**Inline hot melt glue dispenser**

**Who needs it and why**
- An integrator fits it into one customer's packaging line, where people now glue inserts into open boxes by hand gun.
- It is a four-axis dispenser with its own belt conveyor. It lays hot melt beads in boxes that arrive in a queue.

**Work**
- Boxes from 80 x 80 x 40 to 500 x 500 x 100 mm, up to 5 kg each, changed over by hand.
- Beads on all four inner walls, and on the floor.
- Bead position repeats within 1 mm.
- 10 boxes a minute at 230 x 125 mm, beads on three walls.
- Speeds: 1 m/s along and across the belt, 0.5 m/s vertically; the nozzle turns at 360 degrees/s.
- Glue at up to 180 °C.

**Site**
- Belt surface at 750 mm, ±10 mm, to meet the neighbouring conveyors.
- Room: 1.8 m along the line, 2.3 m deep, 2.3 m high.
- Mass up to 400 kg.
- Operators clear jams from the front, so nothing may stand on the floor there.
- Supply: 220 V AC single phase, 5300 W at most; air at 6 bar.
- Indoors, with card dust.

**Safety**
- One stop button takes the power from all drives and shuts off the glue. Nothing may drop.
- The integrator fences the cell.

**Volume and making**
- 60 machines a year.
- The maker is a machinery builder with machining, sheet metal, welding and assembly. Foundries, moulders, toolmakers, extruders, heat treaters, coaters and electronics assemblers are within reach.

The designer's answer:

**Reaching over the belt without front legs**

The largest box sets the field: 500 x 500 mm, plus room for the nozzle at each wall and for setting the stop. I take 600 mm of travel along the belt (X), 715 mm across it (Y) and 300 mm vertically (Z).

A portal with four legs would be the stiffest frame, but two legs would stand where operators clear jams. A jointed arm on a rear column avoids them. It would need about 0.8 m of reach to the far corner, though, and would drag a 42 mm heated hose round its elbow. I choose two cantilever arms from a welded stand behind the belt, with a beam running along them.

The moving parts weigh about 22 kg: beam 10, Z slide 6, head 4, hose and nozzle 2. With the head at its right end, the right arm carries about 150 N, 988 mm from its root. A 60 x 80 x 3 mm steel tube has 7.1 x 10⁵ mm⁴, so it sags 150 x 988³ / (3 x 210 000 x 7.1 x 10⁵) = 0.3 mm, and the head's overhang ahead of the beam adds less than 0.1 mm. The column's bending adds about 0.2 mm more. The sag repeats, so a taught path absorbs it.

Fully forward, the gantry hangs about 0.68 m ahead of the front feet: 22 x 0.68 = 15 kg·m. Arms, tracks, covers, guides and operator box hang forward too and about double that. The 40 kg melter sits 0.54 m behind them and gives 22 kg·m, with columns, base and cabinet helping. The melter therefore bolts to a shelf between the columns and is part of the ballast.

**One track section for three directions**

X, Y and Z share one belt module: a 50 x 46 mm aluminium extrusion holding two hardened 8 mm rods, with a milled carriage on four grooved rollers. Profile rails would carry kilonewtons where I need hundreds of newtons. Each machine uses 3.04 m of the section, or 182 m a year, enough for a simple die. Wipers push card dust off the rods.

The Y tracks lie 840 mm apart, while the rollers of a carriage are at most 56 mm apart along the track. Driving one side would rack the beam, so one motor drives both through a cross shaft. Its clamp couplings are tightened with the beam held square. The track seats are milled after the arms are welded, because welding would pull finished ones out of line.

Each drive pulley moves its belt 100 mm a turn, on a 15.9 mm radius. I allow 5 m/s² of acceleration:

- Y: 22 x 5 = 110 N, against 200 N from an 86 mm stepper through a 2:1 belt.
- X: 12 x 5 = 60 N, against 160 N from a second motor of that type, coupled directly.
- Z: 6 x (9.8 + 5) = 89 N, against 100 N from a 57 mm stepper through 2:1. This is the tightest axis: friction and the rotor's inertia come on top, so 5 m/s² is to be tested; 3 m/s² needs 77 N. Its 2 N·m brake holds 2 x 2 / 0.0159 = 250 N, against 59 N of weight.

A coupling of the cross shaft is good for 7.4 N·m. With the head at its right end, the right track takes about 0.7 of the 500 N peak: 350 x 0.0159 = 5.6 N·m.

**Turning the nozzle but not the hose**

Side walls need a nozzle that fires sideways and turns. Turning the whole gun would swing the hose round with it. Instead only a hollow spindle turns, driven by two equal gears from a motor 20 mm to one side. Glue at 40 bar on the 6 mm sealing land pushes it down with 113 N, which a circlip takes. The seal drags by roughly 0.02 N·m, against 0.9 N·m from the motor.

Air opens the valve and a spring shuts it, so losing air or power stops the glue. The 19 mm piston gives 170 N at 6 bar, against 41 N of spring and 79 N of glue on the 5 mm stem. Needle and seat are hardened stainless steel, ground. The seat is pressed in over the needle, so service changes the valve whole: four screws out, lift it off the spindle, slide it forward.

The gun block is aluminium, with a 180 W heater. Behind it a 12 mm glass-filled PPS spacer passes about 0.3 x 0.00204 / 0.012 x 150 = 8 W to the head plate, and its two stainless M6 screws about 5 W more. A long thin shaft keeps the turning motor away from the heat.

The hose hangs from a spring balancer on a boom. At the right end of X it clears the arm by only a few millimetres, so a longer bump stop ends the stroke there.

**Holding a queue of boxes**

A PVC belt runs over a sheet bed between slotted aluminium side rails. Six held boxes of 5 kg, a full queue of boxes 160 mm long, rub above and below the belt: 2 x 0.3 x 30 x 9.8 = 176 N, plus about 9 N for the belt itself. That is 6.8 N·m at the roller, against 9 N·m from the gearmotor. Twelve 80 mm boxes of 5 kg would need 13 N·m: their queue must be kept to seven, or the gearmotor be stronger.

Two guides hang from rods outside the arms, so they slide for width and need no posts. A small cylinder stops the first box; as it draws back, another presses the next against the front guide, and one air valve works both. They lie low: the stop plate covers 16 to 31 mm above the belt and so meets the lowest box. With the nozzle at its lowest in a box, the gear cover above it still passes 4 mm over the guide rails.

**Making sixty a year**

Few parts justify tooling at this number. Frames are sawn tube and laser-cut plate, welded and painted; covers and cabinet are laser-cut and folded. Carriages, housings and the gun's blocks are milled from aluminium; shafts and rollers are turned. Motors, melter, hose, bearings, belts, cylinders and most controls are bought. Only the module section needs a die of its own.

**Leads, stopping and assembly**

One cable chain follows Y, another X, and a loop drops to the head. The gun's leads and air tube follow the hose. The rear cabinet has a lid that swings up, with the main switch in it. The stop button opens a safety relay, which drops the contactor for drives and conveyor, stops the glue pump and cuts the 24 V to valves and Z brake. The spring shuts the glue valve and the brake closes. After a reset nothing moves until start is pressed.

The welded frames are milled, coated and bolted together first. Then come Y tracks, beam, Z slide and head, next cabinet, covers and melter. The conveyor is built separately and pushed under the arms from the front; the guides are hung last.

**Check against the brief**

- Box sizes: met for boxes about 150 mm long or more. The guides close below 80 mm and open beyond 500 mm, and the nozzle covers 600 x 715 mm except the front right corner, where the hose and its coiled air tube would meet the operator box; a 500 mm box set toward the rear and left stays clear of it. Shorter boxes are to be tested: the hold-back then meets the third or fourth box, so two or three must be glued and released together. Its grip on a full queue of 5 kg boxes falls short: 2 x 0.3 x 94 = 56 N, against 0.3 x 25 x 9.8 = 74 N. It needs a larger cylinder or a shorter queue, then a test.
- Wall beads: met near the rim only. The gear cover sits 29.5 mm above the orifice and must stay above the rim beside a wall. Lower beads in deep boxes need a longer nozzle.
- Floor beads: missed with this nozzle, which fires sideways. A longer one on the same thread, which fires slanting down so that a box gets its wall and floor beads in one cycle, is still to be designed, and must be before release; the model that follows doesn't have it yet. To reach the foot of a 100 mm wall with the gear cover above the rim, it must end about 95 mm below the cover, against 33 mm now, and would then meet the belt 46 mm before the end of the Z stroke. So its length, its angle, its heat and a higher bottom stop for Z have to be worked out together.
- Repeatability of 1 mm: to be tested.
- Ten boxes a minute: to be tested. Changing boxes takes 522 mm / 0.35 m/s = 1.5 s, and 480 mm of bead at 250 mm/s takes 1.9 s. That leaves 2.6 s for turns and lifts.
- Axis speeds: met by the motor ratings, with little force to spare on Z.
- Glue at 180 °C: met by the ratings of the hot seals and fittings, 200 °C or more; seal life, and the temperature of the nozzle, which has no heater of its own, are to be tested.
- Belt height: met, 757 mm, on levelling feet.
- Room: met, at about 1.62 m long, 2.06 m deep and 2.00 m high.
- Mass: met by estimate, 315 kg.
- Clear floor in front: met; only the conveyor's own legs stand there, under its side rails.
- Card dust: not shown. The rods have wipers, but the covers' fans and vents have no filters yet; these, and the cabinet's cooling through them, must be worked out before release.
- Supply: met. Melter 3000, hose 300, gun 180, power supplies about 850 and conveyor 200 W add up to about 4500 W of the 5300 W, and air is used at 6 bar.
- Stop: met by the circuit for motors and glue; to be proved on each machine, with the head's sink before the brake grips. The guides' cylinders stay under air, though: a dump valve isn't in the model yet and must be added.

Two more weak spots stay open. The hose's small clearance at the right arm must be proved at full speed, or a longer bump stop fitted; and the controller must bar the front right corner, which until then taught paths must avoid. I don't accept a stand that relies on the melter being bolted down: someone who leans on the tip of an arm with 30 kg adds 30 x 0.83 = 25 kg·m, more than the melter gives. The rear of the base is therefore anchored to the floor, in the workshop before the arms go on and again on site. Two 10 mm steel lugs welded under the rear tie each take an M12 rod, set 110 mm deep in resin, 0.82 m behind the front feet. With no ballast counted at all, the rods must hold (30 + 25) / 0.82 = 67 kg, or 660 N, and in sound concrete either one alone carries several times that. Rods, resin, washers and nuts come in the box, and no machine may be released without these anchors.

design.py (build123d, millimetres) builds the pieces and their assembly, and ends with product, the parts list, where each made piece names the folder of its shop programs. Its other words: bodies: what moves as one, the first standing still; joins: how the copies of a body hold; joints: a tree, each at 0 in the pose drawn; after: joints that move first; lifts_off: kept on by its weight, or free to be pulled out; couples: gears, screws, belts and cables; springs: their two ends; cables: drawn only; order: each copy with the way it comes from, and how far; show: about six seconds of the product at work; comes_out: pulls right out; yearly: how many are made in a year; spec: the ratings, loads, sizes and flows of such a product; drives: what moves each axis; tools: tool points with their payload. Part 1 of 5:

FILE: design.py
"""Inline four-axis hot melt dispenser: a cantilever gantry over a belt conveyor."""
import math
from collections import defaultdict
from contextlib import contextmanager

from build123d import *


# x runs along the belt from the stand's middle, y from the conveyor's front face to the rear, z up.
X, Y, Z = Vector(1, 0, 0), Vector(0, 1, 0), Vector(0, 0, 1)
CUT = Mode.SUBTRACT

# ---- Threads and holes
PITCH = {3: 0.5, 4: 0.7, 5: 0.8, 6: 1, 8: 1.25, 10: 1.5, 12: 1.75, 16: 2}
CORE = {3: 2.5, 4: 3.3, 5: 4.2, 6: 5, 8: 6.8, 10: 8.5, 12: 10.2}
CLEAR = {3: 3.4, 4: 4.5, 5: 5.5, 6: 6.6, 8: 9, 10: 11, 16: 17.5}
COUNTERBORE = {3: 6.5, 4: 7.5, 5: 9.5, 6: 11, 8: 14}
HEAD = {3: 5.5, 4: 7, 5: 8.5, 6: 10, 8: 13, 10: 16}
KEY = {3: 2.5, 4: 3, 5: 4, 6: 5, 8: 6, 10: 8}
CLINCH = {3: (4.2, 6.3, 1.5), 4: (5.4, 7.9, 2)}  # self-clinching nuts: hole, body, height
RIVET_NUT = (7, 10, 11.5, 5.5)  # countersunk rivet nut M5 as set: hole, head, length, thread
LEAD_IN = 0.5
GRIP, HOT_GRIP = 0.01, 0.03  # a bearing's seat is so much under its size: N7, and P7 in aluminium that runs at the glue's heat
KEYWAY = {8: (3, 1.8, 1.4), 12: (4, 2.5, 1.8), 14: (5, 3, 2.3)}  # DIN 6885, by shaft: width, depth in the shaft and in the hub
HOSE_THREAD, HOSE_PITCH = 14.288, 1.411  # 9/16-18 UNF
NOZZLE_THREAD, NOZZLE_PITCH = 9.525, 1.058  # 3/8-24 UNF

# ---- T-slots: opening, lip, width inside, upright part, depth; hammer nuts: thread, length, width, thickness, bevel
SLOT = {40: (8.2, 4.5, 20, 2.5, 12.2), 30: (8.2, 2.2, 16.6, 2.4, 9), 20: (6.2, 1.8, 11, 1.8, 6)}
HAMMER = {40: (6, 19, 7.8, 5, 2.5), 30: (6, 16, 7.8, 4.2, 1.8), 20: (5, 10.5, 5.8, 3, 1.2)}

# ---- Stand
TRACK = 420  # arms, columns and base sides, from the middle
TUBE_W, TUBE_H, TUBE_WALL, TUBE_R = 60, 120, 3, 5
INNER_SPAN = 2 * TRACK - TUBE_W
OUTER = TRACK + TUBE_W / 2
BASE_Y, BASE_L, BASE_Z, BASE_CAP = 968, 807, 105, 3
BASE_TOP = BASE_Z + TUBE_H
BASE_TIES = (998, 1320, 1745)
STAND_FEET = (988, 1740)
ANCHOR_LUG, ANCHOR_X, ANCHOR_HOLE = (60, -20, 85, 10), 300, (60, 16)  # width, front and rear from the rear tie's middle, thickness; the hole's place and diameter
COLUMN_Y, COLUMN_TOP, COLUMN_CAP = 1440, 1200, 10
COLUMN_FRONT = COLUMN_Y - TUBE_H / 2
COLUMN_TIE_Z = 1060
GUSSET_T = 8
FRONT_GUSSET, REAR_GUSSET, ARM_RIB = (335, 375), (170, 290), (290, 145)
ARM_H, ARM_Z, ARM_TIP, ARM_CAP = 80, 1080, 162, 5
ARM_TOP = ARM_Z + ARM_H / 2
PAD_W, PAD_T, FLANGE_T, FLANGE_Z, FLANGE_H = 55, 15, 12, 885, 300
ARM_ROOT = COLUMN_FRONT - PAD_T - FLANGE_T
ARM_L = ARM_ROOT - ARM_TIP - ARM_CAP
ARM_BOLTS = [(x, z) for x in (-16, 16) for z in (30, 80, 130, 275)]
ARM_TIE_Y = 1130
ARM_CABLE_Y, ARM_WAY = 1310, 26
SEAT_Y, SEAT_L, SEAT_W, SEAT_T = 250, 910, 55, 12
SHELF, MELTER_BOLTS = (400, 485, 6), [(x, y) for x in (-140, 140) for y in (-130, 130)]
SHELF_Y = (BASE_TIES[1] + BASE_TIES[2]) / 2
AIR_Y, REGULATOR_Z, AIR_VALVE_Z, AIR_HOLES = 1465, 560, 970, 18
CABINET_BOLTS = (-25, 35)

# ---- Belt module, common to Y, X and Z: x along it from the drive end, z = 0 on the pulleys' axes
MOD_W, MOD_LOW, MOD_TOP = 50, -26, 20
MOD_SIDE = MOD_W / 2
MOD_WAIST, MOD_GROOVE, MOD_FLOOR = (21, -4, 10.5), 16, 8.5
MOD_SLOT_Z = -11.5
MOD_PORTS = [(y, z) for y in (-20, 20) for z in (15.5, -21)]
ROD_D, ROD_Y, ROD_Z = 8, 19.5, 3.5
Y_LENGTH, X_LENGTH, Z_LENGTH = 880, 850, 430
CAR_L, CAR_W, CAR_LOW, CAR_TOP = 90, 100, -2, 33
CAR_HOLES = [(x, y) for x in (-35, 35) for y in (-40, 40)]
ROLLER_Y, ROLLER_SEAT, ROLLER_NUT, THROW = 34, 12, 22, 0.5
FIXED_ROLLERS, SET_ROLLERS = [(x, ROLLER_Y) for x in (-28, 28)], [(x, -ROLLER_Y) for x in (-18, 18)]  # the second pair has eccentric studs
WIPER_T, WIPER_SCREW = 8, (33, 24)
CLAMP_L, CLAMP_W, CLAMP_T, CLAMP_Z = 50, 30.6, 6, 15.3
CLAMP_HOLES = [(x, y) for x in (-15, 15) for y in (-11.5, 11.5)]
CLAMP_SEAT = 26
CLAMP_GAP = (18.8, 3.4, 2.2)  # for a tooth of the belt: length, width, depth
HOUSING_L, HOUSING_NOSE, HOUSING_TOP, HOUSING_AXIS = 62, 46, 30, 25
POCKET = (45, 24, 44)  # depth, width, height
HOUSING_SEAT = 45
MOUNT_HOLES = [(u, v) for u in (-18, 18) for v in (-9, 9)]
BUFFER_Z, BUFFER_L, LONG_BUFFER_L = 26, 20, 55
TENSION_Y, TENSION_SEAT = 18.5, 54
SHAFT_D, SHAFT_OUT, SHAFT_END, SHAFT_FAR, SHAFT_CLIP = 12, 47, 29.5, 53, 26.5
PULLEY_KEY, NEAR_KEY, FAR_KEY = (0, 16), (39, 12), (43, 16)  # middle and length
AXLE_D, AXLE_L, AXLE_CLIP = 10, 49, 10.5
IDLER_D, IDLER_L = 26.6, 19
# Toothed belts: pitch, back, land and tooth depth from the pitch line, half a tooth at root and tip, width
HTD5, HTD3 = (5, 1.17, 0.57, 2, 1.6, 1, 15), (3, 0.85, 0.38, 1.15, 0.95, 0.55, 9)
CLAMP_GAPS = [(k + 0.5) * HTD5[0] - CLAMP_L / 2 for k in range(CLAMP_L // HTD5[0])]
PULLEY_TEETH = 20
TURN_PER_MM = 360 / (PULLEY_TEETH * HTD5[0])
SENSOR, Y_HOME, X_HOME, X_LIMIT, Z_HOME = (30, 17, 15), 65, 85, 758, 48

# ---- Motors: side, flange, stator, cap, hole pitch, screw, pilot, shaft, shaft length
NEMA34, NEMA23 = (86, 10, 72, 30, 69.6, 6, 73, 14, 32), (57, 6, 52, 42, 47.14, 5, 38.1, 8, 21)
# Belt reductions: motor, belt, teeth of belt, of driven and of motor pulley, centres, half width, overhang, hollows, set screws
Y_GEAR = (NEMA34, HTD5, 68, 36, 18, 101.49, 43, 37, (33, 24), ((6, 8), (4, 4)))
Z_GEAR = (NEMA23, HTD3, 80, 40, 20, 74.39, 31, 31, (24.5, 14), ((5, 8), (3, 3)))
CASE_H, CASE_FLOOR, CASE_LID = 34, 8, 3
MOTOR_SHIFT, NUT_FLOOR, NUT_FLATS = 2, 13, {5: 8, 6: 10}  # the motor slides so far each way, to tension the belt
MOUNT_H, MOUNT_SEAT, MOUNT_WINDOW = 66, 48, (11, 17.5, 45.5)
COUPLING_D, COUPLING_L, COUPLING_HUB, COUPLING_SCREW = 30, 40, 14, 13
PINCH = (10, 4.5, 14.5)  # where the head of a clamp hub's screw bears
SPIDER = COUPLING_L - 2 * COUPLING_HUB
COUPLING_AT = SHAFT_OUT + SPIDER / 2
CROSS_L = 2 * (TRACK - SHAFT_OUT - SPIDER)

Y_AXIS_Z = ARM_TOP + SEAT_T - MOD_LOW
Y_START = 1180
SIDE_PLATES, SIDE_PLATE, SIDE_SCREW, SEAT_SCREW_Z = (370, 1050), (70, 31, 5), 22, MOD_LOW - SEAT_T / 2
SEAT_NOTCH = (10, SIDE_PLATE[0] + 6, 2.5)  # width, length and corner radius
SEAT_NOTCHES = [(s * (MOD_SIDE + SEAT_NOTCH[0] / 2), y - SEAT_Y) for s in (-1, 1) for y in SIDE_PLATES]
BEAM_Y, HEAD_X, HEAD_Z = 885, -130, 1115
PLATE_T = 12
BEAM_PLATE_Z = Y_AXIS_Z + CAR_TOP
BEAM_Z = BEAM_PLATE_Z + PLATE_T + MOD_SIDE
BEAM_BACK = BEAM_Y - MOD_LOW
BEAM_PLATE_Y = (-50, 67)  # short at the back, which leaves the long buffers their stroke ahead of the Y belt case
ANGLE, ANGLE_T, ANGLE_X, ANGLE_HOLES, ANGLE_FOOT = 50, 6, 397, 13, 32
BUMP_D, BUMP_L, BUMP_Z = 15, {-1: 15, 1: 35}, -MOD_SIDE - PLATE_T / 2  # the long one keeps the hose off the right arm
TRAY_X, TRAY_L, TRAY_HOLES = 100, 500, (-200, 0, 200)
Z_AXIS_Y = BEAM_Y - CAR_TOP - PLATE_T + MOD_LOW
Z_START = 1430
TOE_L, TOE_X, TOE_HOLES, TOE_TOP = 96, 35, 24, -9
TOE_RELIEF, Z_DOWEL = 0.5, Z_START - BEAM_Z
ADAPTER_TOP, ADAPTER_HOLES = 78, [(-15, 66), (15, 66)]
CHAIN_W, CHAIN_H, CHAIN_END, CHAIN_HOLES = 36, 22, 50, (10, 30)
Y_CHAIN_X, Y_CHAIN_FIXED, Y_CHAIN_MOVING, Y_CHAIN_Z = -496, 730, 900, 1282  # the moving end lies beside the motor mount
X_CHAIN_Y, X_CHAIN_FIXED, X_CHAIN_Z = 950, -120, 1362
BRACKET_T = 2
Y_BRACKET_HOLES = [(-8, 18), (8, 18)]

# ---- Glue head: x and y from the nozzle's axis, z from the floor
HEAD_BACK = 42
NOZZLE_Y = Z_AXIS_Y - CAR_TOP - PLATE_T - HEAD_BACK
HEAD_PLATE_Z, HEAD_PLATE_STEP = (900, 1172), (-22, 1005)
R_X, GEAR_TEETH, GEAR_L, GEAR_SCREW = -20, 20, 12, 8.5
R_SHELF_Z, R_SHELF_SCREWS, R_SENSOR_Y = 1018, (-32, -8), 25
R_SHAFT_D, R_FLAT, R_COUPLING_Z = 8, 3.5, 1008.5
GEAR_CASE_Z, GEAR_CASE_H, GEAR_COVER_T, GEAR_CASE_W = 868, 24, 12, 38
GEAR_CASE_X, GEAR_COVER_X = (-39, 44), (-39, 19)
GEAR_SCREWS, TIE_SCREWS = [(-33.5, y) for y in (-13.5, 13.5)], [(6, y) for y in (-14, 14)]  # the second pair goes on into the valve
GEAR_DOWELS = [(-10, -14.5), (-10, 14.5)]
DOWEL_SLOT = (5, 4.02, 6)  # length, width and depth; it lies along the line of the two dowels
BEARING_W, END_FLOAT, NECK_D, COLLAR_H, COLLAR_FLATS = 5, 0.2, 12, 6, 12
SPINDLE_CLIP_Z = GEAR_L + BEARING_W
SPINDLE_TOP = GEAR_CASE_H + 1  # the seal's land runs on past its gland, into the valve's chamber
SWIVEL_D, SWIVEL_SEAL, WEEP_TOP = 6, (9, 3), 19.5  # the seal's gland: diameter and depth
GUN_Z = GEAR_CASE_Z + GEAR_CASE_H
VALVE_W, VALVE_D, VALVE_H, VALVE_CAP = 24, 36, 58, 8
VALVE_SCREWS, VALVE_CAP_SCREWS = (-12, 12), [(x, y) for x in (-8, 8) for y in (-13.5, 13.5)]
PISTON_D, PISTON_FLOOR, PISTON_Z, INLET_Z, STROKE, SEAL_SEAT, CAP_SEAL_SEAT = 19, 32, (51, 57), 19, 1.5, 1.2, 0.8
STEM_D, WAIST_D, POPPET_D, SEAT_Z, STEM_SEAL_Z, SCREW_SLOT = 5, 3.5, 5.8, 8, 27.5, 1
INSERT_D, INSERT_H, CHAMBER_D, GALLERY_D, GALLERY_TOP, STEM_LEAD_IN = 10, 14, 7.6, 7, 22, 5.8
STEM_TOP, STEM_THREAD = PISTON_FLOOR + STROKE, 6
POPPET_Z = SEAT_Z + (STEM_D - WAIST_D) / 2
GUN_X, GUN_Y, GUN_H = (VALVE_W / 2, 55), (-22, 30), 70
GUN_FEET, GUN_SCREWS = [(36, -11), (36, 11)], [(28, 20), (28, 55)]
HEATER, PROBE, RISER_X, PORT_Z, LOCK_Z = (25, -11, 10, 40), (45, -13, 5, 18), 32, 42, 62  # x, y, diameter and depth of each bore
PORT_GLAND, PORT_THREAD, PORT_NECK = (15.65, 2.5), 12.7, 12.2  # SAE J1926 port, size 6; its 12 degree gland is cut straight
PORT_LEAD_IN, PORT_LEAD_ANGLE, PORT_EDGE = 1, 20, 0.3  # the O-ring's lead-in to ISO 3601-2: length, angle, radius of its edges
HOOD_X, HOOD_H, HOOD_WALL, HOOD_TOP, HOOD_GLAND, HOOD_SCREWS = (13, 51), 20, 2, 4, (42, 2), [(17, -18), (47, 26)]  # the terminal cover
HOSE_X, HOSE_D, CUFF_L = 73, 42, 76  # block and elbow are short, so that the hose clears the arm through a stroke of 600
BESIDE = HOSE_D / 2 + 3  # the air tube and the gun's leads on the hose
GUN_PLUG, GUN_PLUG_D, GUN_PLUG_L = Vector(24, HEAD_BACK - 13, 1150), 22, 40
SOCKET_FOOT, SOCKET_HOLES = 4, [(-28, 12), (-18, 12)]  # from where plug and socket meet
SOLENOID_X, SOLENOID_HOLES = 23, (1005, 1030)
NOZZLE_Z, NOZZLE_L = 849, 26
NOZZLE_CORE, NOZZLE_TAPPED = 8.5, 9.2

# ---- Covers and cabinet
SHEET, THICK_SHEET = 1.5, 2
COVER_Y, COVER_L, COVER_Z, COVER_H = ARM_TIP - THICK_SHEET, 1370, 1100, 400
COVER_X = {-1: 518, 1: 494}
COVER_RIM = {-1: 104, 1: 70}
COVER_STEP = (320, 185)
COVER_SCREWS, COVER_SCREW_Z, NOSE_SCREW = (340, 730, 1020), 1088, (14, 1109)
KNOCK_OUT = (42, 1193)
STAY, STAY_STUD = (6, 68, 26, 190), (44, 1255)
VENTS, VENT_PITCH, VENT_COUNT, VENT, VENT_Z = (420, 1130), (80, 24.5), (5, 11), (70, 8), 1345
FAN_Y, FAN_Z, FAN_SIDE, FAN_T, FAN_PITCH = 1450, 1351, 80, 25, 71.5
CABINET_X = (THICK_SHEET - COVER_X[-1], COVER_X[1] - THICK_SHEET)
CABINET_Y, CABINET_D, CABINET_Z = 1381, 147, COLUMN_TOP + COLUMN_CAP
CABINET_TOP = COVER_Z + COVER_H
CABINET_TABS, TAB_Y = (1240, 1470), 16
CABINET_WAYS = {"gantry": -486, "left": -300, "right": 340}
GLANDS = {"melter": -215, "conveyor": -255, "head": 205, "mains": 250, "operator box": 295}
WAY_Y, WAY_D = 1460, 36
HINGE_X, HINGE_Y, HINGE_HOLES = (-260, 260), 1416, [(x, y) for x in (-35, 35) for y in (-14, 14)]
LID_SCREWS, LID_SCREW_Z, HANDLE_X, HANDLE_Z = (-400, 400), 1226, (-60, 60), 1262
SWITCH_X, SWITCH_Z, SWITCH_PITCH, SWITCH_WAY = 185, 1390, 36, 12  # the main switch in the lid: its place, the square of its screws and the hole for its shaft
SWITCH_BODY, SWITCH_PLATE, SWITCH_SHAFT, SWITCH_COLLAR = (50, 70, 58), (65, 65, 4), 6, (40, 14)
PANEL_X, PANEL_Z, PANEL_GAP = (-478, 454), (1226, 1484), 12
PANEL_Y = CABINET_Y + THICK_SHEET + PANEL_GAP
PANEL_SCREWS = [(x, z) for x in (-464, 440) for z in (1240, 1470)]
# Units on the mounting plate: x, z, width, height, depth
UNITS = {"Y drive": (-415, 1375, 53, 136, 97), "X drive": (-350, 1375, 53, 136, 97), "Z drive": (-295, 1375, 34, 104, 75), "R drive": (-250, 1375, 34, 104, 75),
         "Motor supply": (20, 1357, 124, 225, 41), "Control supply": (145, 1385, 97, 159, 30), "Heater relay": (350, 1285, 45, 44, 28), "Mains filter": (250, 1290, 50, 64, 40),
         "Brake chopper": (-135, 1285, 70, 50, 22)}
EAR = 7
PANEL_EARTH, BOX_EARTH, GUN_EARTH = (428, 1300), (262, 60), (41, 18)  # earth studs
CABINET_EARTH, LID_EARTH, COVER_EARTH = (376, 1500), (440, 1330), (1490, 1262)
LOCK_WASHER, LUG = 0.5, 0.8
BOARD, BOARD_AT, BOARD_GAP = (140, 100, 1.6), (-135, 1390), 10
BOARD_PLUGS = {"supply": (-52, -42), "pendant": (-62, 10), "outputs": (-20, -42), "sensors": (33, -42), "interlocks": (62, 12),
               "Y drive": (-42, 42), "X drive": (-14, 42), "Z drive": (14, 42), "R drive": (42, 42)}
BOARD_HOLES = [(x, y) for x in (-65, 0, 65) for y in (-45, 45)]
DIN_AT, DIN_L, DIN_HOLES = (322, 1410), 220, (-102, 102)
DIN_UNITS = {"Breaker": (250, 36, 82, 70), "Contactor": (297, 45, 78, 86), "Safety relay": (336, 22.5, 99, 110), "Terminal row": (384, 68, 90, 62)}

# ---- Operator box: x and z from its lower left front corner
BOX_AT, BOX = Vector(388, 160, 1300), (300, 100, 150)
STOP_BUTTON, BUTTONS, CONTROLLER, ROCKER = (73, 112), [(140, 112), (73, 35), (140, 35)], (232, 94), (228, 35)
KNOB, BOX_SCREWS = (50, 80), [(86, 20), (86, 130)]
POST_Y, POST_D, POST_WAY, POST_FLANGE, POST_HOLES = 205, 30, 24, (44, 70, 6), (-26, 26)
BOX_BOLTS = [(x, y) for x in (0, 180) for y in POST_HOLES]
POST_L = BOX_AT.Z - ARM_TOP - 2 * POST_FLANGE[2]
PENDANT, PENDANT_X = (240, 104, 30), 555

# ---- Hose mast
MAST, MAST_Z, BOOM_Z, BOOM_L, BRACE_RUN = 30, 1215, 1973, 850, 463
MAST_SCREWS, BOOM_SEAT = (1245, 1450, 1480), 9
BALANCER_Y, EYE = 600, (22, 13.5, 3.5)  # the eye bolt: centre from its seat, ring and section radius
MELTER, MELTER_X = (340, 470, 312), 15

# ---- Box guides
GUIDE_D, CARRIER_Z, CARRIER_Y, CARRIER_L = 16, 1070, 258, 900  # for boxes over 540 wide the rods slide forward, and the front clamps go ahead of their supports
SUPPORTS, SUPPORT_H, SUPPORT_T, SUPPORT_HOLES, SPACER_T = (272, 1084), 27, 15, 19, 25
CARRIER_X = {-1: OUTER + SPACER_T + SUPPORT_H, 1: OUTER + SUPPORT_H}
CROSSING, CROSS_BLOCK = 28, 30
HANGER_X = {side: side * (x + CROSSING) for side, x in CARRIER_X.items()}
HANGER_Y, HANGER_L, FOOT_HOLES = {-1: 598, 1: 813}, 350, 16
BAR_Z, BAR_T, BAR_W, RAIL_OFFSET = 764, 8, 58, 30
GUIDE_X, GUIDE_L, GUIDE_SCREWS = -180, 995, (-140, 140, 440)
HOLD_X, HOLD_GAP, SHORT_RAIL_L = 88, 46, 235  # the rear rail's middle length slides, so that the hold-back has a second place for long boxes
REAR_RAILS = [HOLD_X - HOLD_GAP / 2 - SHORT_RAIL_L, HOLD_X + HOLD_GAP / 2, HOLD_X + HOLD_GAP / 2 + SHORT_RAIL_L]
REAR_RAIL_SCREWS = ((-140, 35), (140, 270), (380, 500))
# Twin-rod cylinders, bore 10: body without its stroke, plate, hole pitch and the holes' distance from the front
TWIN, TWIN_PLATE, TWIN_PITCH, TWIN_HOLES, TWIN_PORTS = (42, 17, 42), (41, 15, 8), 34, 12, (-9, 9)
STOP_STROKE, STOP_FRONT, HOLD_STROKE, HOLD_FRONT, HOLD_PAD = 25, -35, 10, -23.5, (40, 14, 4)  # fronts from the rear hangers
STOP_STEPS, PHOTOCELL_H = 6, 14
CARTON, CARTON_X, CARTON_Y, CARTONS = (232, 124.5, 62), -198, sum(HANGER_Y.values()) / 2, ("first carton", "second carton", "third carton")
STOP_X = CARTON_X - TWIN_PLATE[0] / 2

# ---- Conveyor
CONVEYOR_X, CONVEYOR_L, CONVEYOR_W, CONVEYOR_Z = 18, 1600, 930, 720
PROFILE_W, PROFILE_H, END_PLATE_T = 40, 80, 10
RAIL_X, RAIL_L = CONVEYOR_X - CONVEYOR_L / 2 + PROFILE_H, CONVEYOR_L - PROFILE_H - END_PLATE_T
RAIL_Y = {1: PROFILE_W / 2, -1: CONVEYOR_W - PROFILE_W / 2}  # keyed by the way inward
GAP = CONVEYOR_W - 2 * PROFILE_W
HEAD_ROLLER_X, TAIL_ROLLER_X = RAIL_X - PROFILE_H / 2, RAIL_X + RAIL_L - 32
ROLLER_D, ROLLER_WALL, ROLLER_L, JOURNAL_D, SPROCKET_BORE = 70, 3, 836, 17, 15
CROWN, CROWN_L, ROLLER_BORE, PLUG_L, PLUG_FIT = 0.5, 200, 64.4, 20, 0.06  # the ends taper, which keeps the belt in the middle
ROLLER_END = (GAP - ROLLER_L) / 2
TAIL_AXLE_D, TAIL_AXLE_L, TAKE_UP, TAKE_UP_DEPTH = 30, GAP + 56, 45, 13
BELT_W, BELT_T = 830, 2
BELT_TOP = CONVEYOR_Z + ROLLER_D / 2 + BELT_T
LEG_X, LEG_Z, FOOT_PLATE_T, BRACE_Z = (-518, 576), 44, 10, (130, 470)
CORNER, CORNER_T, CORNER_HOLE = 38, 6, 20
BED_X, BED_L, BED_SCREWS, BED_MEMBERS = 16, 1424, (-600, -150, 150, 600), (-420, 16, 452)
CHAIN_PITCH, CHAIN_ROLLER, CHAIN_LINKS, SPROCKET_TEETH, CHAIN_LEAN, CHAIN_Y = 9.525, 6.35, 50, 15, 30, 952  # 06B-1
CHAIN_CENTRES = (CHAIN_LINKS - SPROCKET_TEETH) / 2 * CHAIN_PITCH
CHAIN_WAY = Vector(math.sin(math.radians(CHAIN_LEAN)), 0, -math.cos(math.radians(CHAIN_LEAN)))
GEARMOTOR_AT = Vector(HEAD_ROLLER_X, CONVEYOR_W, CONVEYOR_Z) + CHAIN_WAY * CHAIN_CENTRES
GEARMOTOR_HOLES = [(x, z) for x in (-36.8, 36.8) for z in (-36.8, 36.8)]
MOTOR_PLATE_T, MOTOR_PLATE_SCREWS = 6, [(x, z) for x in (-676, -626) for z in (CONVEYOR_Z - 20, CONVEYOR_Z + 20)]
GUARD_R, GUARD_GAP, GUARD_POSTS = 38, 45, (65, 105)
GUARD_DEPTH = GUARD_GAP - 1
SPEED_BOX_Y, SPEED_BOX_HOLES = 825, (-30, 30)


# ======================================================================== Features
def frame(at=(0, 0, 0), z=Z, x=None):
    """A place whose own z and x point the given ways."""
    return Location(Plane(at, x_dir=x or (X if abs(Vector(z).X) < 0.9 else Y), z_dir=z))


def block(x0, x1, y0, y1, z0, z1, mode=Mode.ADD):
    with Locations(((x0 + x1) / 2, (y0 + y1) / 2, (z0 + z1) / 2)):
        Box(abs(x1 - x0), abs(y1 - y0), abs(z1 - z0), mode=mode)


def pins(points, along, d, length, mode=Mode.ADD):
    with Locations(*[frame(p, along) for p in points]):
        Cylinder(d / 2, length, align=(Align.CENTER, Align.CENTER, Align.MIN), mode=mode)


def holes(points, along, d, depth):
    pins(points, along, d, depth, CUT)


def tapped(points, along, size, depth, blind=False):
    """Tapped holes; a blind one is drilled three pitches deeper."""
    holes(points, along, size, depth)
    if blind:
        holes(points, along, CORE[size], depth + 3 * PITCH[size])


def funnels(points, along, mouth, d):
    with Locations(*[frame(p, along) for p in points]):
        Cone(mouth / 2, d / 2, (mouth - d) / 2, align=(Align.CENTER, Align.CENTER, Align.MIN), mode=CUT)


def countersunk(points, along, size, depth):
    holes(points, along, CLEAR[size], depth)
    funnels(points, along, 2.24 * size, CLEAR[size])  # ISO 10642


def counterbored(points, along, size, sink, depth):
    holes(points, along, CLEAR[size], depth)
    holes(points, along, COUNTERBORE[size], sink)


def rivet_nut_holes(points, along):
    holes(points, along, RIVET_NUT[0], TUBE_WALL)
    funnels(points, along, RIVET_NUT[1], RIVET_NUT[0])


def seats(points, along, d, depth):
    """Bores with a lead-in."""
    holes(points, along, d, depth)
    funnels(points, along, d + 2 * LEAD_IN, d)


def slab(plane, corners, depth, radius=0, mode=Mode.ADD):
    """A polygon on a plane, drawn out along the plane's normal."""
    with BuildSketch(plane) as outline:
        Polygon(*corners, align=None)
        if radius:
            fillet(outline.vertices(), radius)
    extrude(outline.sketch, amount=depth, dir=plane.z_dir, mode=mode)


def oblong(u0, u1, v0, v1):
    return [(u0, v0), (u1, v0), (u1, v1), (u0, v1)]


def pad(plane, u0, u1, v0, v1, depth, radius=0, mode=Mode.ADD):
    slab(plane, oblong(min(u0, u1), max(u0, u1), min(v0, v1), max(v0, v1)), depth, radius, mode)


def hexagon(z, flats, height, mode=Mode.ADD):
    with BuildSketch(Plane.XY.offset(z)) as outline:
        RegularPolygon(flats / 2, 6, major_radius=False)
    extrude(outline.sketch, amount=height, mode=mode)


def spin(points, mode=Mode.ADD):
    """A half section of (radius, z), turned about z."""
    with BuildSketch(Plane.XZ) as section:
        Polygon(*points, align=None)
    revolve(section.sketch, Axis.Z, mode=mode)


def stepped(start, *steps, edge=LEAD_IN):
    """A shaft along z of (diameter, end) steps, with a chamfer on each outer corner."""
    points = [(0, start)]
    for k, (d, end) in enumerate(steps):
        before, after = steps[k - 1][0] if k else 0, steps[k + 1][0] if k + 1 < len(steps) else 0
        points += [(d / 2 - edge, start), (d / 2, start + edge)] if d > before + 2 * edge else [(d / 2, start)]
        points += [(d / 2, end - edge), (d / 2 - edge, end)] if d > after + 2 * edge else [(d / 2, end)]
        start = end
    spin(points + [(0, start)])


def groove(z0, z1, d):
    spin(oblong(d / 2, d / 2 + 4, min(z0, z1), max(z0, z1)), CUT)


def flat(x, z0, z1):
    block(x, x + 5, -10, 10, z0, z1, CUT)


def key_seat(d, middle, length, mode=CUT):
    """On the -x side of a shaft along z; added, it is a bought shaft's key."""
    width, deep, _ = KEYWAY[d]
    with BuildSketch(Plane.YZ.offset(deep - d / 2)) as seat:
        with Locations((0, middle)):
            SlotOverall(length, width, rotation=90)
    extrude(seat.sketch, amount=-width, mode=mode)


def keyway(d, z0, z1):
    """On the -x side of a hub's bore."""
    width, _, deep = KEYWAY[d]
    block(0, -d / 2 - deep, -width / 2, width / 2, z0, z1, CUT)


def slots(z, points, length, width, depth):
    """Along x, cut upward from a level."""
    with BuildSketch(Plane.XY.offset(z)) as outline:
        with Locations(*points):
            SlotOverall(length, width)
    extrude(outline.sketch, amount=depth, mode=CUT)


def fold(start, end, back, out, length, t):
    """A square bend of inner radius t on the outer corner line start-end: the wall lies toward back, the flange runs out."""
    start, end = Vector(start), Vector(end)
    with BuildSketch(Plane(start, x_dir=back, z_dir=back.cross(out))) as section:
        with Locations((2 * t, 2 * t)):
            Circle(2 * t)
            Circle(t, mode=CUT)
        Rectangle(2 * t, 2 * t, align=Align.MIN, mode=Mode.INTERSECT)
        with Locations((0, 2 * t)):
            Rectangle(t, length - 2 * t, align=Align.MIN)
    extrude(section.sketch, amount=(end - start).length, dir=(end - start).normalized())


def box_tube(w, h, length):
    with BuildSketch() as section:
        RectangleRounded(w, h, TUBE_R)
        RectangleRounded(w - 2 * TUBE_WALL, h - 2 * TUBE_WALL, TUBE_R - TUBE_WALL, mode=CUT)
    extrude(section.sketch, amount=length)


def t_slot(series):
    """A T-slot whose mouth lies on the origin and opens toward +y."""
    mouth, lip, wide, upright, deep = SLOT[series]
    half = [(mouth / 2, 1), (mouth / 2, -lip), (wide / 2, -lip), (wide / 2, -lip - upright), (wide / 2 - (deep - lip - upright), -deep)]
    return [(-u, v) for u, v in half] + half[::-1]


def slotted_profile(series, cells, length):
    """A slotted aluminium profile along z, of one square cell or two side by side along x."""
    half, middles = series / 2, [(k - (cells - 1) / 2) * series for k in range(cells)]
    mouths = [((x, s * half), 90 - 90 * s) for x in middles for s in (-1, 1)] + [((s * half * cells, 0), -90 * s) for s in (-1, 1)]
    with BuildSketch() as section:
        RectangleRounded(series * cells, series, 2)
        with Locations(*[Location(at, turn) for at, turn in mouths]):
            Polygon(*t_slot(series), align=None, mode=CUT)
        with Locations(*[(x, 0) for x in middles]):
            Circle(CORE[8] / 2, mode=CUT)
        with GridLocations(series * (cells - 0.24), series * 0.76, 2, 2):
            RectangleRounded(series * 0.13, series * 0.13, 0.8, mode=CUT)
        if cells == 2:
            quarter = [(13, 4), (7.5, 9.5), (7.5, 17.5)]
            side = [(x, -y) for x, y in quarter[::-1]] + quarter
            Polygon(*side, *[(-x, -y) for x, y in side], align=None, mode=CUT)
    extrude(section.sketch, amount=length)


# ======================================================================== Stand: welded tube and plate
def make_base_side():
    with BuildPart() as tube:
        box_tube(TUBE_W, TUBE_H, BASE_L - 2 * BASE_CAP)
        holes([(0, -TUBE_H / 2, BASE_Y + BASE_L - BASE_CAP - y) for y in STAND_FEET], Y, CLEAR[16], TUBE_H)
    return tube.part


def make_base_tie():
    with BuildPart() as tube:
        box_tube(TUBE_W, TUBE_H, INNER_SPAN)
        holes([(0, -TUBE_H / 2, INNER_SPAN / 2)], Y, 6, TUBE_WALL)  # vent
    return tube.part


def make_base_cap():
    with BuildPart() as cap:
        pad(Plane.XY, -TUBE_W / 2, TUBE_W / 2, -TUBE_H / 2, TUBE_H / 2, BASE_CAP, TUBE_R)
    return cap.part


def make_anchor_lug():
    """Lies under the rear tie. An M12 rod set in the floor stands up through its hole, which also guides the drill."""
    width, front, rear, t = ANCHOR_LUG
    with BuildPart() as lug:
        pad(Plane.XY, -width / 2, width / 2, front, rear, t, 8)
        holes([(0, ANCHOR_HOLE[0], 0)], Z, ANCHOR_HOLE[1], t)
    return lug.part


def make_melter_shelf():
    with BuildPart() as shelf:
        pad(Plane.XY, -SHELF[0] / 2, SHELF[0] / 2, 10 - SHELF[1] / 2, SHELF[1] / 2 - 10, SHELF[2], 10)
        holes([(x, y, 0) for x, y in MELTER_BOLTS], Z, CLEAR[6], SHELF[2])
    return shelf.part


def make_right_column():
    with BuildPart() as tube:
        box_tube(TUBE_W, TUBE_H, COLUMN_TOP - BASE_TOP)
    return tube.part


def air_holes():
    return [(AIR_Y + s * AIR_HOLES, z) for s in (-1, 1) for z in (REGULATOR_Z, AIR_VALVE_Z)]


def make_left_column():
    with BuildPart() as tube:
        box_tube(TUBE_W, TUBE_H, COLUMN_TOP - BASE_TOP)
        rivet_nut_holes([(-TUBE_W / 2, y - COLUMN_Y, z - BASE_TOP) for y, z in air_holes()], X)
    return tube.part


def make_column_cap():
    with BuildPart() as cap:
        pad(Plane.XY, -TUBE_W / 2, TUBE_W / 2, -TUBE_H / 2, TUBE_H / 2, COLUMN_CAP, TUBE_R)
        tapped([(0, y, COLUMN_CAP) for y in CABINET_BOLTS], -Z, 8, COLUMN_CAP)
    return cap.part


def make_column_pad():
    with BuildPart() as plate:
        block(-PAD_W / 2, PAD_W / 2, 0, FLANGE_H, 0, PAD_T)
        tapped([(x, y, PAD_T) for x, y in ARM_BOLTS], -Z, 10, PAD_T)
    return plate.part


def gusset(run, rise):
    with BuildPart() as plate:
        slab(Plane.XY, [(12, 0), (run, 0), (run, 8), (8, rise), (0, rise), (0, 12)], GUSSET_T)
    return plate.part


def make_front_gusset():
    return gusset(*FRONT_GUSSET)


def make_rear_gusset():
    return gusset(*REAR_GUSSET)


def make_arm_rib():
    return gusset(*ARM_RIB)


def make_cross_tie():
    with BuildPart() as tube:
        box_tube(TUBE_W, ARM_H, INNER_SPAN)
        holes([(0, -ARM_H / 2, INNER_SPAN / 2)], Y, 6, TUBE_WALL)  # vent
    return tube.part


def arm_holes():
    return [(y, CARRIER_Z + s * SUPPORT_HOLES) for y in SUPPORTS for s in (-1, 1)] + [(y, COVER_SCREW_Z) for y in COVER_SCREWS]


def arm(side):
    """An arm along z from its root, y up."""
    with BuildPart() as tube:
        box_tube(TUBE_W, ARM_H, ARM_L)
        rivet_nut_holes([(side * TUBE_W / 2, z - ARM_Z, ARM_ROOT - y) for y, z in arm_holes()], -side * X)
        if side > 0:  # the leads of operator box and pendant run inside it
            holes([(0, ARM_H / 2, ARM_ROOT - y) for y in (POST_Y, ARM_CABLE_Y)], -Y, ARM_WAY, TUBE_WALL)
            holes([(-TUBE_W / 2, 0, ARM_ROOT - POST_Y)], X, ARM_WAY, TUBE_WALL)
            rivet_nut_holes([(0, ARM_H / 2, ARM_ROOT - POST_Y - y) for y in POST_HOLES], -Y)
    return tube.part


def make_left_arm():
    return arm(-1)


def make_right_arm():
    return arm(1)


def make_arm_cap():
    """Shuts the arm, and rises behind the side cover's nose as its stay."""
    (inner, outer, low, top), w, h = STAY, TUBE_W / 2, ARM_H / 2
    with BuildPart() as cap:
        slab(Plane.XY, [(-w, -h), (w, -h), (w, low), (outer, low), (outer, top), (inner, top), (inner, h), (-w, h)], ARM_CAP, TUBE_R)
        holes([(STAY_STUD[0], STAY_STUD[1] - ARM_Z, 0)], Z, 7, ARM_CAP)
        holes([(KNOCK_OUT[0], KNOCK_OUT[1] - ARM_Z, 0)], Z, 30, ARM_CAP)
        tapped([(NOSE_SCREW[0], NOSE_SCREW[1] - ARM_Z, ARM_CAP)], -Z, 5, ARM_CAP)
    return cap.part


def make_arm_flange():
    with BuildPart() as plate:
        block(-TUBE_W / 2, TUBE_W / 2, 0, FLANGE_H, 0, FLANGE_T)
        holes([(x, y, FLANGE_T) for x, y in ARM_BOLTS], -Z, CLEAR[10], FLANGE_T)
        tapped([(0, FLANGE_H, FLANGE_T / 2)], -Y, 4, 11, blind=True)  # earth stud
    return plate.part


def make_module_seat():
    """Top and notches of both seats are milled on the welded arms, and so set the Y modules level and parallel."""
    with BuildPart() as bar:
        block(-SEAT_W / 2, SEAT_W / 2, 0, SEAT_L, 0, SEAT_T)
        with BuildSketch():
            with Locations(*SEAT_NOTCHES):
                RectangleRounded(*SEAT_NOTCH)
        extrude(amount=SEAT_T, mode=CUT)
        for s in (-1, 1):
            tapped([(s * MOD_SIDE, y - SEAT_Y, SEAT_T / 2) for y in SIDE_PLATES], -s * X, 5, 10, blind=True)
    return bar.part


# ======================================================================== Belt module
def module_profile(length, back_holes=(), dowel=None):
    """The extrusion: belt groove on top, return channel inside, a rod seat and a T-slot on each flank."""
    waist, low, high = MOD_WAIST
    half = [(MOD_SIDE, MOD_LOW), (MOD_SIDE, low), (waist, low), (waist, high), (MOD_SIDE, high), (MOD_SIDE, MOD_TOP), (MOD_GROOVE, MOD_TOP), (MOD_GROOVE, MOD_FLOOR)]
    hollow = [(15, -19), (15, -5), (12.5, -2), (12.5, 5.5)]
    with BuildPart() as profile:
        with BuildSketch(Plane.YZ) as section:
            Polygon(*half, *[(-y, z) for y, z in half[::-1]], align=None)
            Polygon(*hollow, *[(-y, z) for y, z in hollow[::-1]], align=None, mode=CUT)
            fillet(section.vertices(), 0.8)
            with Locations(*[Location((s * MOD_SIDE, MOD_SLOT_Z), -90 * s) for s in (-1, 1)]):
                Polygon(*t_slot(20), align=None, mode=CUT)
            with Locations((-ROD_Y, ROD_Z), (ROD_Y, ROD_Z)):
                Circle(ROD_D / 2, mode=CUT)  # extruded open; drawn with its lips rolled down on the rod
            with Locations(*MOD_PORTS):
                Circle(CORE[4] / 2, mode=CUT)
        extrude(amount=length)
        tapped([(0, y, z) for y, z in MOD_PORTS], X, 4, 12)
        tapped([(length, y, z) for y, z in MOD_PORTS], -X, 4, 12)
        if back_holes:
            tapped([(x, 0, MOD_LOW) for x in back_holes], Z, 5, 7)
        if dowel:
            holes([(dowel, 0, MOD_LOW)], Z, 4.02, 7)
    return profile.part


def make_y_profile():
    return module_profile(Y_LENGTH)


def make_x_profile():
    angles = [s * ANGLE_X + k * ANGLE_HOLES for s in (-1, 1) for k in (-1, 1)]
    return module_profile(X_LENGTH, [X_LENGTH / 2 + x for x in angles + [TRAY_X + x for x in TRAY_HOLES]])


def make_z_profile():
    return module_profile(Z_LENGTH, dowel=Z_DOWEL)


def make_carriage():
    with BuildPart() as carriage:
        pad(Plane.XY.offset(CAR_LOW), -CAR_L / 2, CAR_L / 2, -CAR_W / 2, CAR_W / 2, CAR_TOP - CAR_LOW, 1)
        block(-CAR_L, CAR_L, -MOD_SIDE - 1, MOD_SIDE + 1, CAR_LOW, CLAMP_Z, CUT)
        for s in (-1, 1):  # over the profile's lips
            block(-CAR_L, CAR_L, s * CLAMP_W / 2, s * (MOD_SIDE + 1), CLAMP_Z, MOD_TOP + 1, CUT)
        block(-CAR_L, CAR_L, -7.7, 7.7, CLAMP_Z, CLAMP_Z + 1.8, CUT)  # the belt's back
        holes([(x, y, CAR_LOW) for x, y in FIXED_ROLLERS + SET_ROLLERS], Z, 26, ROLLER_SEAT - CAR_LOW)
        tapped([(x, y, ROLLER_SEAT) for x, y in FIXED_ROLLERS], Z, 6, 12, blind=True)
        holes([(x, y, ROLLER_SEAT) for x, y in SET_ROLLERS], Z, 6.1, ROLLER_NUT - ROLLER_SEAT)
        holes([(x, y, CAR_TOP) for x, y in SET_ROLLERS], -Z, 17, CAR_TOP - ROLLER_NUT)  # room for a 10 mm socket
        tapped([(x, y, CAR_TOP) for x, y in CAR_HOLES], -Z, 6, 13, blind=True)
        counterbored([(x, y, CAR_TOP) for x, y in CLAMP_HOLES], -Z, 4, CAR_TOP - CLAMP_SEAT, CAR_TOP - CLAMP_Z)
        for s in (-1, 1):
            tapped([(s * CAR_L / 2, k * WIPER_SCREW[0], WIPER_SCREW[1]) for k in (-1, 1)], -s * X, 4, 9, blind=True)
    return carriage.part


def make_belt_clamp():
    with BuildPart() as clamp:
        block(-CLAMP_L / 2, CLAMP_L / 2, -CLAMP_W / 2, CLAMP_W / 2, -CLAMP_T, 0)
        with BuildSketch():  # five teeth for each end of the belt
            with Locations(*[(x, 0) for x in CLAMP_GAPS]):
                SlotOverall(*CLAMP_GAP[:2], rotation=90)
        extrude(amount=-CLAMP_GAP[2], mode=CUT)
        tapped([(x, y, 0) for x, y in CLAMP_HOLES], -Z, 4, CLAMP_T)
    return clamp.part


def make_wiper():
    """Lies in the module's y and z; its finger passes 0.3 from the rod and pushes dirt off it."""
    with BuildPart() as wiper:
        inner, outer, top = MOD_SIDE + 1, CAR_W / 2, CAR_TOP - 2
        slab(Plane.XY, [(23.8, CAR_LOW), (outer, CAR_LOW), (outer, top), (inner, top), (inner, 9), (23.8, 9)], WIPER_T, 0.8)
        holes([(*WIPER_SCREW, 0)], Z, CLEAR[4], WIPER_T)
    return wiper.part


def end_housing():
    """What both housings share: the pointed block, its pulley pocket, four long screws and the buffer's thread."""
    slab(Plane.XZ.offset(-MOD_SIDE), [(0, MOD_LOW), (HOUSING_NOSE, MOD_LOW), (HOUSING_L, -8), (HOUSING_L, 8), (HOUSING_NOSE, HOUSING_TOP), (0, HOUSING_TOP)], MOD_W)
    pad(Plane.YZ, -POCKET[1] / 2, POCKET[1] / 2, -POCKET[2] / 2, POCKET[2] / 2, POCKET[0], 6.5, CUT)
    counterbored([(HOUSING_L, y, z) for y, z in MOD_PORTS], -X, 4, HOUSING_L - HOUSING_SEAT, HOUSING_L)
    tapped([(0, 0, BUFFER_Z)], X, 4, 10, blind=True)


def make_drive_housing():
    with BuildPart() as housing:
        end_housing()
        for s in (-1, 1):
            seats([(HOUSING_AXIS, s * MOD_SIDE, 0)], -s * Y, 24 - GRIP, MOD_SIDE)  # flanged bearing F6901
            tapped([(HOUSING_AXIS + u, s * MOD_SIDE, v) for u, v in MOUNT_HOLES], -s * Y, 4, MOD_SIDE - POCKET[1] / 2)
    return housing.part


def make_idler_housing():
    with BuildPart() as housing:
        end_housing()
        with BuildSketch(Plane.XZ):  # the axle slides here to tension the belt
            SlotCenterToCenter(2 * (HOUSING_AXIS + 3), AXLE_D + 0.1)
        extrude(amount=MOD_SIDE, both=True, mode=CUT)
        counterbored([(HOUSING_L, s * TENSION_Y, 0) for s in (-1, 1)], -X, 4, HOUSING_L - TENSION_SEAT, HOUSING_L - HOUSING_AXIS)
    return housing.part


def pulley_shaft(start, *keys):
    with BuildPart() as shaft:
        stepped(start, (SHAFT_D, SHAFT_OUT))
        for s in (-1, 1):
            groove(s * SHAFT_CLIP, s * (SHAFT_CLIP + 1.1), 11.5)  # DIN 471, 12 x 1
        for middle, length in keys:
            key_seat(SHAFT_D, middle, length)
    return shaft.part


def make_drive_shaft():
    return pulley_shaft(-SHAFT_END, PULLEY_KEY, NEAR_KEY)


def make_through_shaft():
    return pulley_shaft(-SHAFT_FAR, PULLEY_KEY, (-FAR_KEY[0], FAR_KEY[1]))


def make_cross_shaft():
    """Its ends are round: the couplings' clamp hubs are tightened with the beam held square."""
    with BuildPart() as shaft:
        stepped(0, (SHAFT_D, 25), (18, CROSS_L - 25), (SHAFT_D, CROSS_L))
    return shaft.part


def make_idler_pulley():
    with BuildPart() as pulley:
        half, r = IDLER_L / 2, IDLER_D / 2
        spin([(0, -half), (17, -half), (17, 1.5 - half), (r, 1.5 - half), (r, half - 1.5), (17, half - 1.5), (17, half), (0, half)])
        for s in (-1, 1):
            seats([(0, 0, s * half)], -s * Z, 19 - GRIP, half)  # flanged bearing F6800
    return pulley.part


def make_idler_axle():
    with BuildPart() as axle:
        stepped(-AXLE_L / 2, (AXLE_D, AXLE_L / 2))
        for s in (-1, 1):
            groove(s * AXLE_CLIP, s * (AXLE_CLIP + 1.1), 9.6)  # DIN 471, 10 x 1
        tapped([(AXLE_D / 2, 0, s * TENSION_Y) for s in (-1, 1)], -X, 4, AXLE_D)
    return axle.part


def make_side_plate():
    with BuildPart() as plate:
        length, height, t = SIDE_PLATE
        pad(Plane.XY, -length / 2, length / 2, -5 - height - 1, -5, t, 2)
        holes([(-SIDE_SCREW, MOD_SLOT_Z, 0), (SIDE_SCREW, MOD_SLOT_Z, 0), (0, SEAT_SCREW_Z, 0)], Z, CLEAR[5], t)
    return plate.part


def make_toe_clamp():
    """Stands on its heel, so that the screws press its toe into the profile's slot."""
    with BuildPart() as clamp:
        block(-TOE_L / 2, TOE_L / 2, MOD_SIDE, TOE_X + 10, MOD_LOW + TOE_RELIEF, TOE_TOP)
        block(-TOE_L / 2, TOE_L / 2, TOE_X + 5, TOE_X + 10, MOD_LOW, TOE_TOP)
        block(-TOE_L / 2, TOE_L / 2, MOD_SIDE - 4, MOD_SIDE, MOD_SLOT_Z - SLOT[20][0] / 2, TOE_TOP)
        holes([(s * TOE_HOLES, TOE_X, TOE_TOP) for s in (-1, 1)], -Z, CLEAR[5], TOE_TOP - MOD_LOW)
    return clamp.part


# ======================================================================== Drives and gantry plates
def square(pitch, x=0):
    return [(x + u * pitch / 2, v * pitch / 2) for u in (-1, 1) for v in (-1, 1)]


def case_outline(gear, z, depth):
    motor, centres, half, overhang = gear[0], *gear[5:8]
    end = centres + motor[0] / 2 + 5
    slab(Plane.XY.offset(z), [(-overhang, 18 - half), (18 - overhang, -half), (end, -half), (end, half), (18 - overhang, half), (-overhang, half - 18)], depth, 4)


def case_screws(gear):
    return [(x, s * (gear[6] - 5)) for x in (gear[5] * 0.4, gear[5]) for s in (-1, 1)]


def pulley_level(gear):
    return CASE_FLOOR + 2.5 + gear[1][6] / 2

def belt_case(gear):
    """A belt housing: z = 0 on the module's flank, the module's shaft on the origin, the motor toward +x."""
    motor, centres, half, (large, small) = gear[0], gear[5], gear[6], gear[8]
    screws, flats = square(motor[4], centres), NUT_FLATS[motor[5]]
    with BuildPart() as case:
        case_outline(gear, 0, CASE_H)
        with BuildSketch(Plane.XY.offset(CASE_FLOOR)):
            Circle(large)
            with Locations((centres, 0)):
                Circle(small)
            lean = math.asin((large - small) / centres)
            flank = [(x + r * math.sin(lean), r * math.cos(lean)) for x, r in ((centres, small), (0, large))]
            Polygon(*flank, *[(x, -y) for x, y in flank[::-1]], align=None)
        extrude(amount=CASE_H, mode=CUT)
        holes([(0, 0, 0)], Z, 26.6, CASE_FLOOR)  # pilots on the bearing's flange
        for points, width, depth in (([(centres, 0)], motor[7] + 6, CASE_FLOOR), ([(centres, 0)], motor[6] + 0.1, 2.5), (screws, CLEAR[motor[5]], NUT_FLOOR)):  # shaft, pilot and screws
            slots(0, points, width + 2 * MOTOR_SHIFT, width, depth)
        slots(NUT_FLOOR, screws, 1.4 * flats + 2 * MOTOR_SHIFT, flats + 0.2, CASE_H)  # the nuts slide here and can't turn
        counterbored([(v, u, CASE_FLOOR) for u, v in MOUNT_HOLES], -Z, 4, 4, CASE_FLOOR)
        tapped([(x, y, CASE_H) for x, y in case_screws(gear)], -Z, 4, 9, blind=True)
        holes([(x, -half, pulley_level(gear)) for x in (0, centres)], Y, 7, half)  # for the key to the set screws, while the belt is off
    return case.part


def belt_cover(gear):
    with BuildPart() as cover:
        case_outline(gear, 0, CASE_LID)
        holes([(x, y, 0) for x, y in case_screws(gear)], Z, CLEAR[4], CASE_LID)
        holes([(0, 0, 0), (gear[5], 0, 0)], Z, 20, CASE_LID)
        with BuildSketch():  # chevrons round the two holes
            with Locations(*[Location((gear[5] * (0.5 + 0.17 * u), 0.36 * v * gear[6]), 90 - 35 * u * v) for u in (-1, 1) for v in (-1, 1)]):
                SlotOverall(0.6 * gear[6], 4)
        extrude(amount=CASE_LID, mode=CUT)
    return cover.part


def make_y_belt_case():
    return belt_case(Y_GEAR)


def make_y_belt_cover():
    return belt_cover(Y_GEAR)


def make_z_belt_case():
    return belt_case(Z_GEAR)


def make_z_belt_cover():
    return belt_cover(Z_GEAR)


def make_motor_mount():
    side, pitch, size, pilot = NEMA34[0], *NEMA34[4:7]
    with BuildPart() as mount:
        pad(Plane.XY, -25, 25, -25, 25, MOUNT_H - 12, 3)
        pad(Plane.XY.offset(MOUNT_H - 12), -side / 2, side / 2, -side / 2, side / 2, 12, 5)
        holes([(0, 0, 0)], Z, COUPLING_D + 1, MOUNT_H)
        seats([(0, 0, MOUNT_H)], -Z, pilot + 0.1, 2.5)  # pilot of an 86 mm motor
        tapped([(x, y, MOUNT_H) for x, y in square(pitch)], -Z, size, 12)
        counterbored([(u, v, MOUNT_H) for u, v in MOUNT_HOLES], -Z, 4, MOUNT_H - MOUNT_SEAT, MOUNT_H)
        with BuildSketch(Plane.YZ):  # window to the coupling's screws
            SlotCenterPoint((0, sum(MOUNT_WINDOW[1:]) / 2), (0, MOUNT_WINDOW[2]), MOUNT_WINDOW[0])
        extrude(amount=MOD_SIDE, mode=CUT)
        tapped([(x, -25, z) for x, z in Y_BRACKET_HOLES], Y, 4, 7, blind=True)
    return mount.part


def make_beam_plate():
    with BuildPart() as plate:
        pad(Plane.XY, -CAR_W / 2, CAR_W / 2, *BEAM_PLATE_Y, PLATE_T, 3)
        countersunk([(y, x, PLATE_T) for x, y in CAR_HOLES], -Z, 6, PLATE_T)
        holes([(s * (X_LENGTH / 2 + HOUSING_AXIS - TRACK), 0, 0) for s in (-1, 1)], Z, 28, PLATE_T)  # room for the X shaft's end
        tapped([(s * (TRACK - ANGLE_X + k * ANGLE_HOLES), ANGLE_FOOT - MOD_LOW, PLATE_T) for s in (-1, 1) for k in (-1, 1)], -Z, 6, PLATE_T)
    return plate.part


def make_beam_angle():
    with BuildPart() as angle:
        slab(Plane.YZ.offset(-ANGLE / 2), [(0, 0), (ANGLE, 0), (ANGLE, ANGLE_T), (ANGLE_T, ANGLE_T), (ANGLE_T, ANGLE), (0, ANGLE)], ANGLE)
        holes([(s * ANGLE_HOLES, ANGLE_FOOT, 0) for s in (-1, 1)], Z, CLEAR[6], ANGLE_T)
        holes([(s * ANGLE_HOLES, 0, MOD_SIDE) for s in (-1, 1)], Y, CLEAR[5], ANGLE_T)
    return angle.part


def make_adapter_plate():
    with BuildPart() as plate:
        pad(Plane.XY, -CAR_L / 2, CAR_L / 2, -CAR_W / 2, ADAPTER_TOP, PLATE_T, 3)
        countersunk([(x, y, PLATE_T) for x, y in CAR_HOLES], -Z, 6, PLATE_T)
        tapped([(s * TOE_X, k * TOE_HOLES, PLATE_T) for s in (-1, 1) for k in (-1, 1)] + [(x, y, PLATE_T) for x, y in ADAPTER_HOLES], -Z, 5, PLATE_T)
        holes([(0, 0, PLATE_T)], -Z, 4, PLATE_T)  # the dowel that carries the Z module
        for s in (-1, 1):
            tapped([(s * CAR_L / 2, BUMP_Z, PLATE_T / 2)], -s * X, 4, 8, blind=True)
    return plate.part


def make_chain_tray():
    """Origin on the beam's back, level with its axis."""
    t, half, low, wide = BRACKET_T, TRAY_L / 2, -MOD_SIDE, 62
    with BuildPart() as tray:
        block(-half, half, 2 * t, wide - 2 * t, low, low + t)
        fold((-half, 0, low), (half, 0, low), Y, Z, MOD_SIDE + 12, t)
        fold((-half, wide, low), (half, wide, low), -Y, Z, 14, t)
        holes([(x, 0, 0) for x in TRAY_HOLES], Y, CLEAR[5], t)
        holes([(X_CHAIN_FIXED - TRAY_X + s, X_CHAIN_Y - BEAM_BACK, low + t) for s in CHAIN_HOLES], -Z, CLEAR[4], t)
    return tray.part


def make_x_chain_bracket():
    """Origin on the adapter plate's back, level with the beam's axis."""
    t, top, reach = BRACKET_T, X_CHAIN_Z - BEAM_Z, X_CHAIN_Y - BEAM_Y + CAR_TOP
    with BuildPart() as bracket:
        block(-30, 30, 0, t, ADAPTER_HOLES[0][1] - 10, top - 2 * t)
        fold((-30, 0, top), (30, 0, top), -Z, Y, reach + 20, t)
        holes([(x, 0, z) for x, z in ADAPTER_HOLES], Y, CLEAR[5], t)
        holes([(s - 20, reach, top) for s in CHAIN_HOLES], -Z, CLEAR[4], t)
    return bracket.part


def make_y_chain_bracket():
    """Origin on the motor mount's front face, at its foot. Its shelf runs back beside the mount, under the motor's flange."""
    t, top, half = BRACKET_T, Y_CHAIN_Z - BEAM_Z - MOD_SIDE, CHAIN_W / 2
    x, y = Y_CHAIN_X + X_LENGTH / 2 + HOUSING_AXIS, Y_CHAIN_MOVING - BEAM_Y + 25
    with BuildPart() as bracket:
        block(x - half, 18, -t, 0, 2, top - 2 * t)
        fold((x - half, -t, top), (x + half, -t, top), -Z, Y, y + t, t)
        holes([(u, 0, z) for u, z in Y_BRACKET_HOLES], -Y, CLEAR[4], t)
        holes([(x, y - s, top) for s in CHAIN_HOLES], -Z, CLEAR[4], t)
    return bracket.part


# ======================================================================== Glue head
def make_head_plate():
    """Origin on the carriage's middle; z points to the front."""
    with BuildPart() as plate:
        (low, top), (narrow, step), half = (z - HEAD_Z for z in HEAD_PLATE_Z), HEAD_PLATE_STEP, CAR_W / 2
        slab(Plane.XY, [(narrow, low), (half, low), (half, top), (-half, top), (-half, step - HEAD_Z), (narrow, step - HEAD_Z)], PLATE_T, 4)
        holes([(y, x, 0) for x, y in CAR_HOLES], Z, CLEAR[6], PLATE_T)
        countersunk([(x, R_SHELF_Z + PLATE_T / 2 - HEAD_Z, 0) for x in R_SHELF_SCREWS], Z, 5, PLATE_T)
        countersunk([(x, GUN_Z + z - HEAD_Z, 0) for x, z in GUN_SCREWS], Z, 6, PLATE_T)
        tapped([(SOLENOID_X, z - HEAD_Z, PLATE_T) for z in SOLENOID_HOLES] + [(GUN_PLUG.X + x, GUN_PLUG.Z + z - HEAD_Z, PLATE_T) for x, z in SOCKET_HOLES], -Z, 4, PLATE_T)
    return plate.part


def make_motor_shelf():
    with BuildPart() as shelf:
        pad(Plane.XY, -31, 31, -31, HEAD_BACK, PLATE_T, 2)
        seats([(0, 0, PLATE_T)], -Z, NEMA23[6] + 0.1, PLATE_T)  # pilot of a 57 mm motor
        tapped([(x, y, PLATE_T) for x, y in square(NEMA23[4]) + [(0, R_SENSOR_Y)]], -Z, 5, PLATE_T)
        tapped([(x - R_X, HEAD_BACK, PLATE_T / 2) for x in R_SHELF_SCREWS], -Y, 5, 11, blind=True)
    return shelf.part


def make_insulator():
    with BuildPart() as spacer:
        pad(Plane.XY, GUN_X[0] + 2, 48, 8, GUN_H - 2, HEAD_BACK - GUN_Y[1], 3)
        holes([(x, y, 0) for x, y in GUN_SCREWS], Z, CLEAR[6], HEAD_BACK - GUN_Y[1])
    return spacer.part
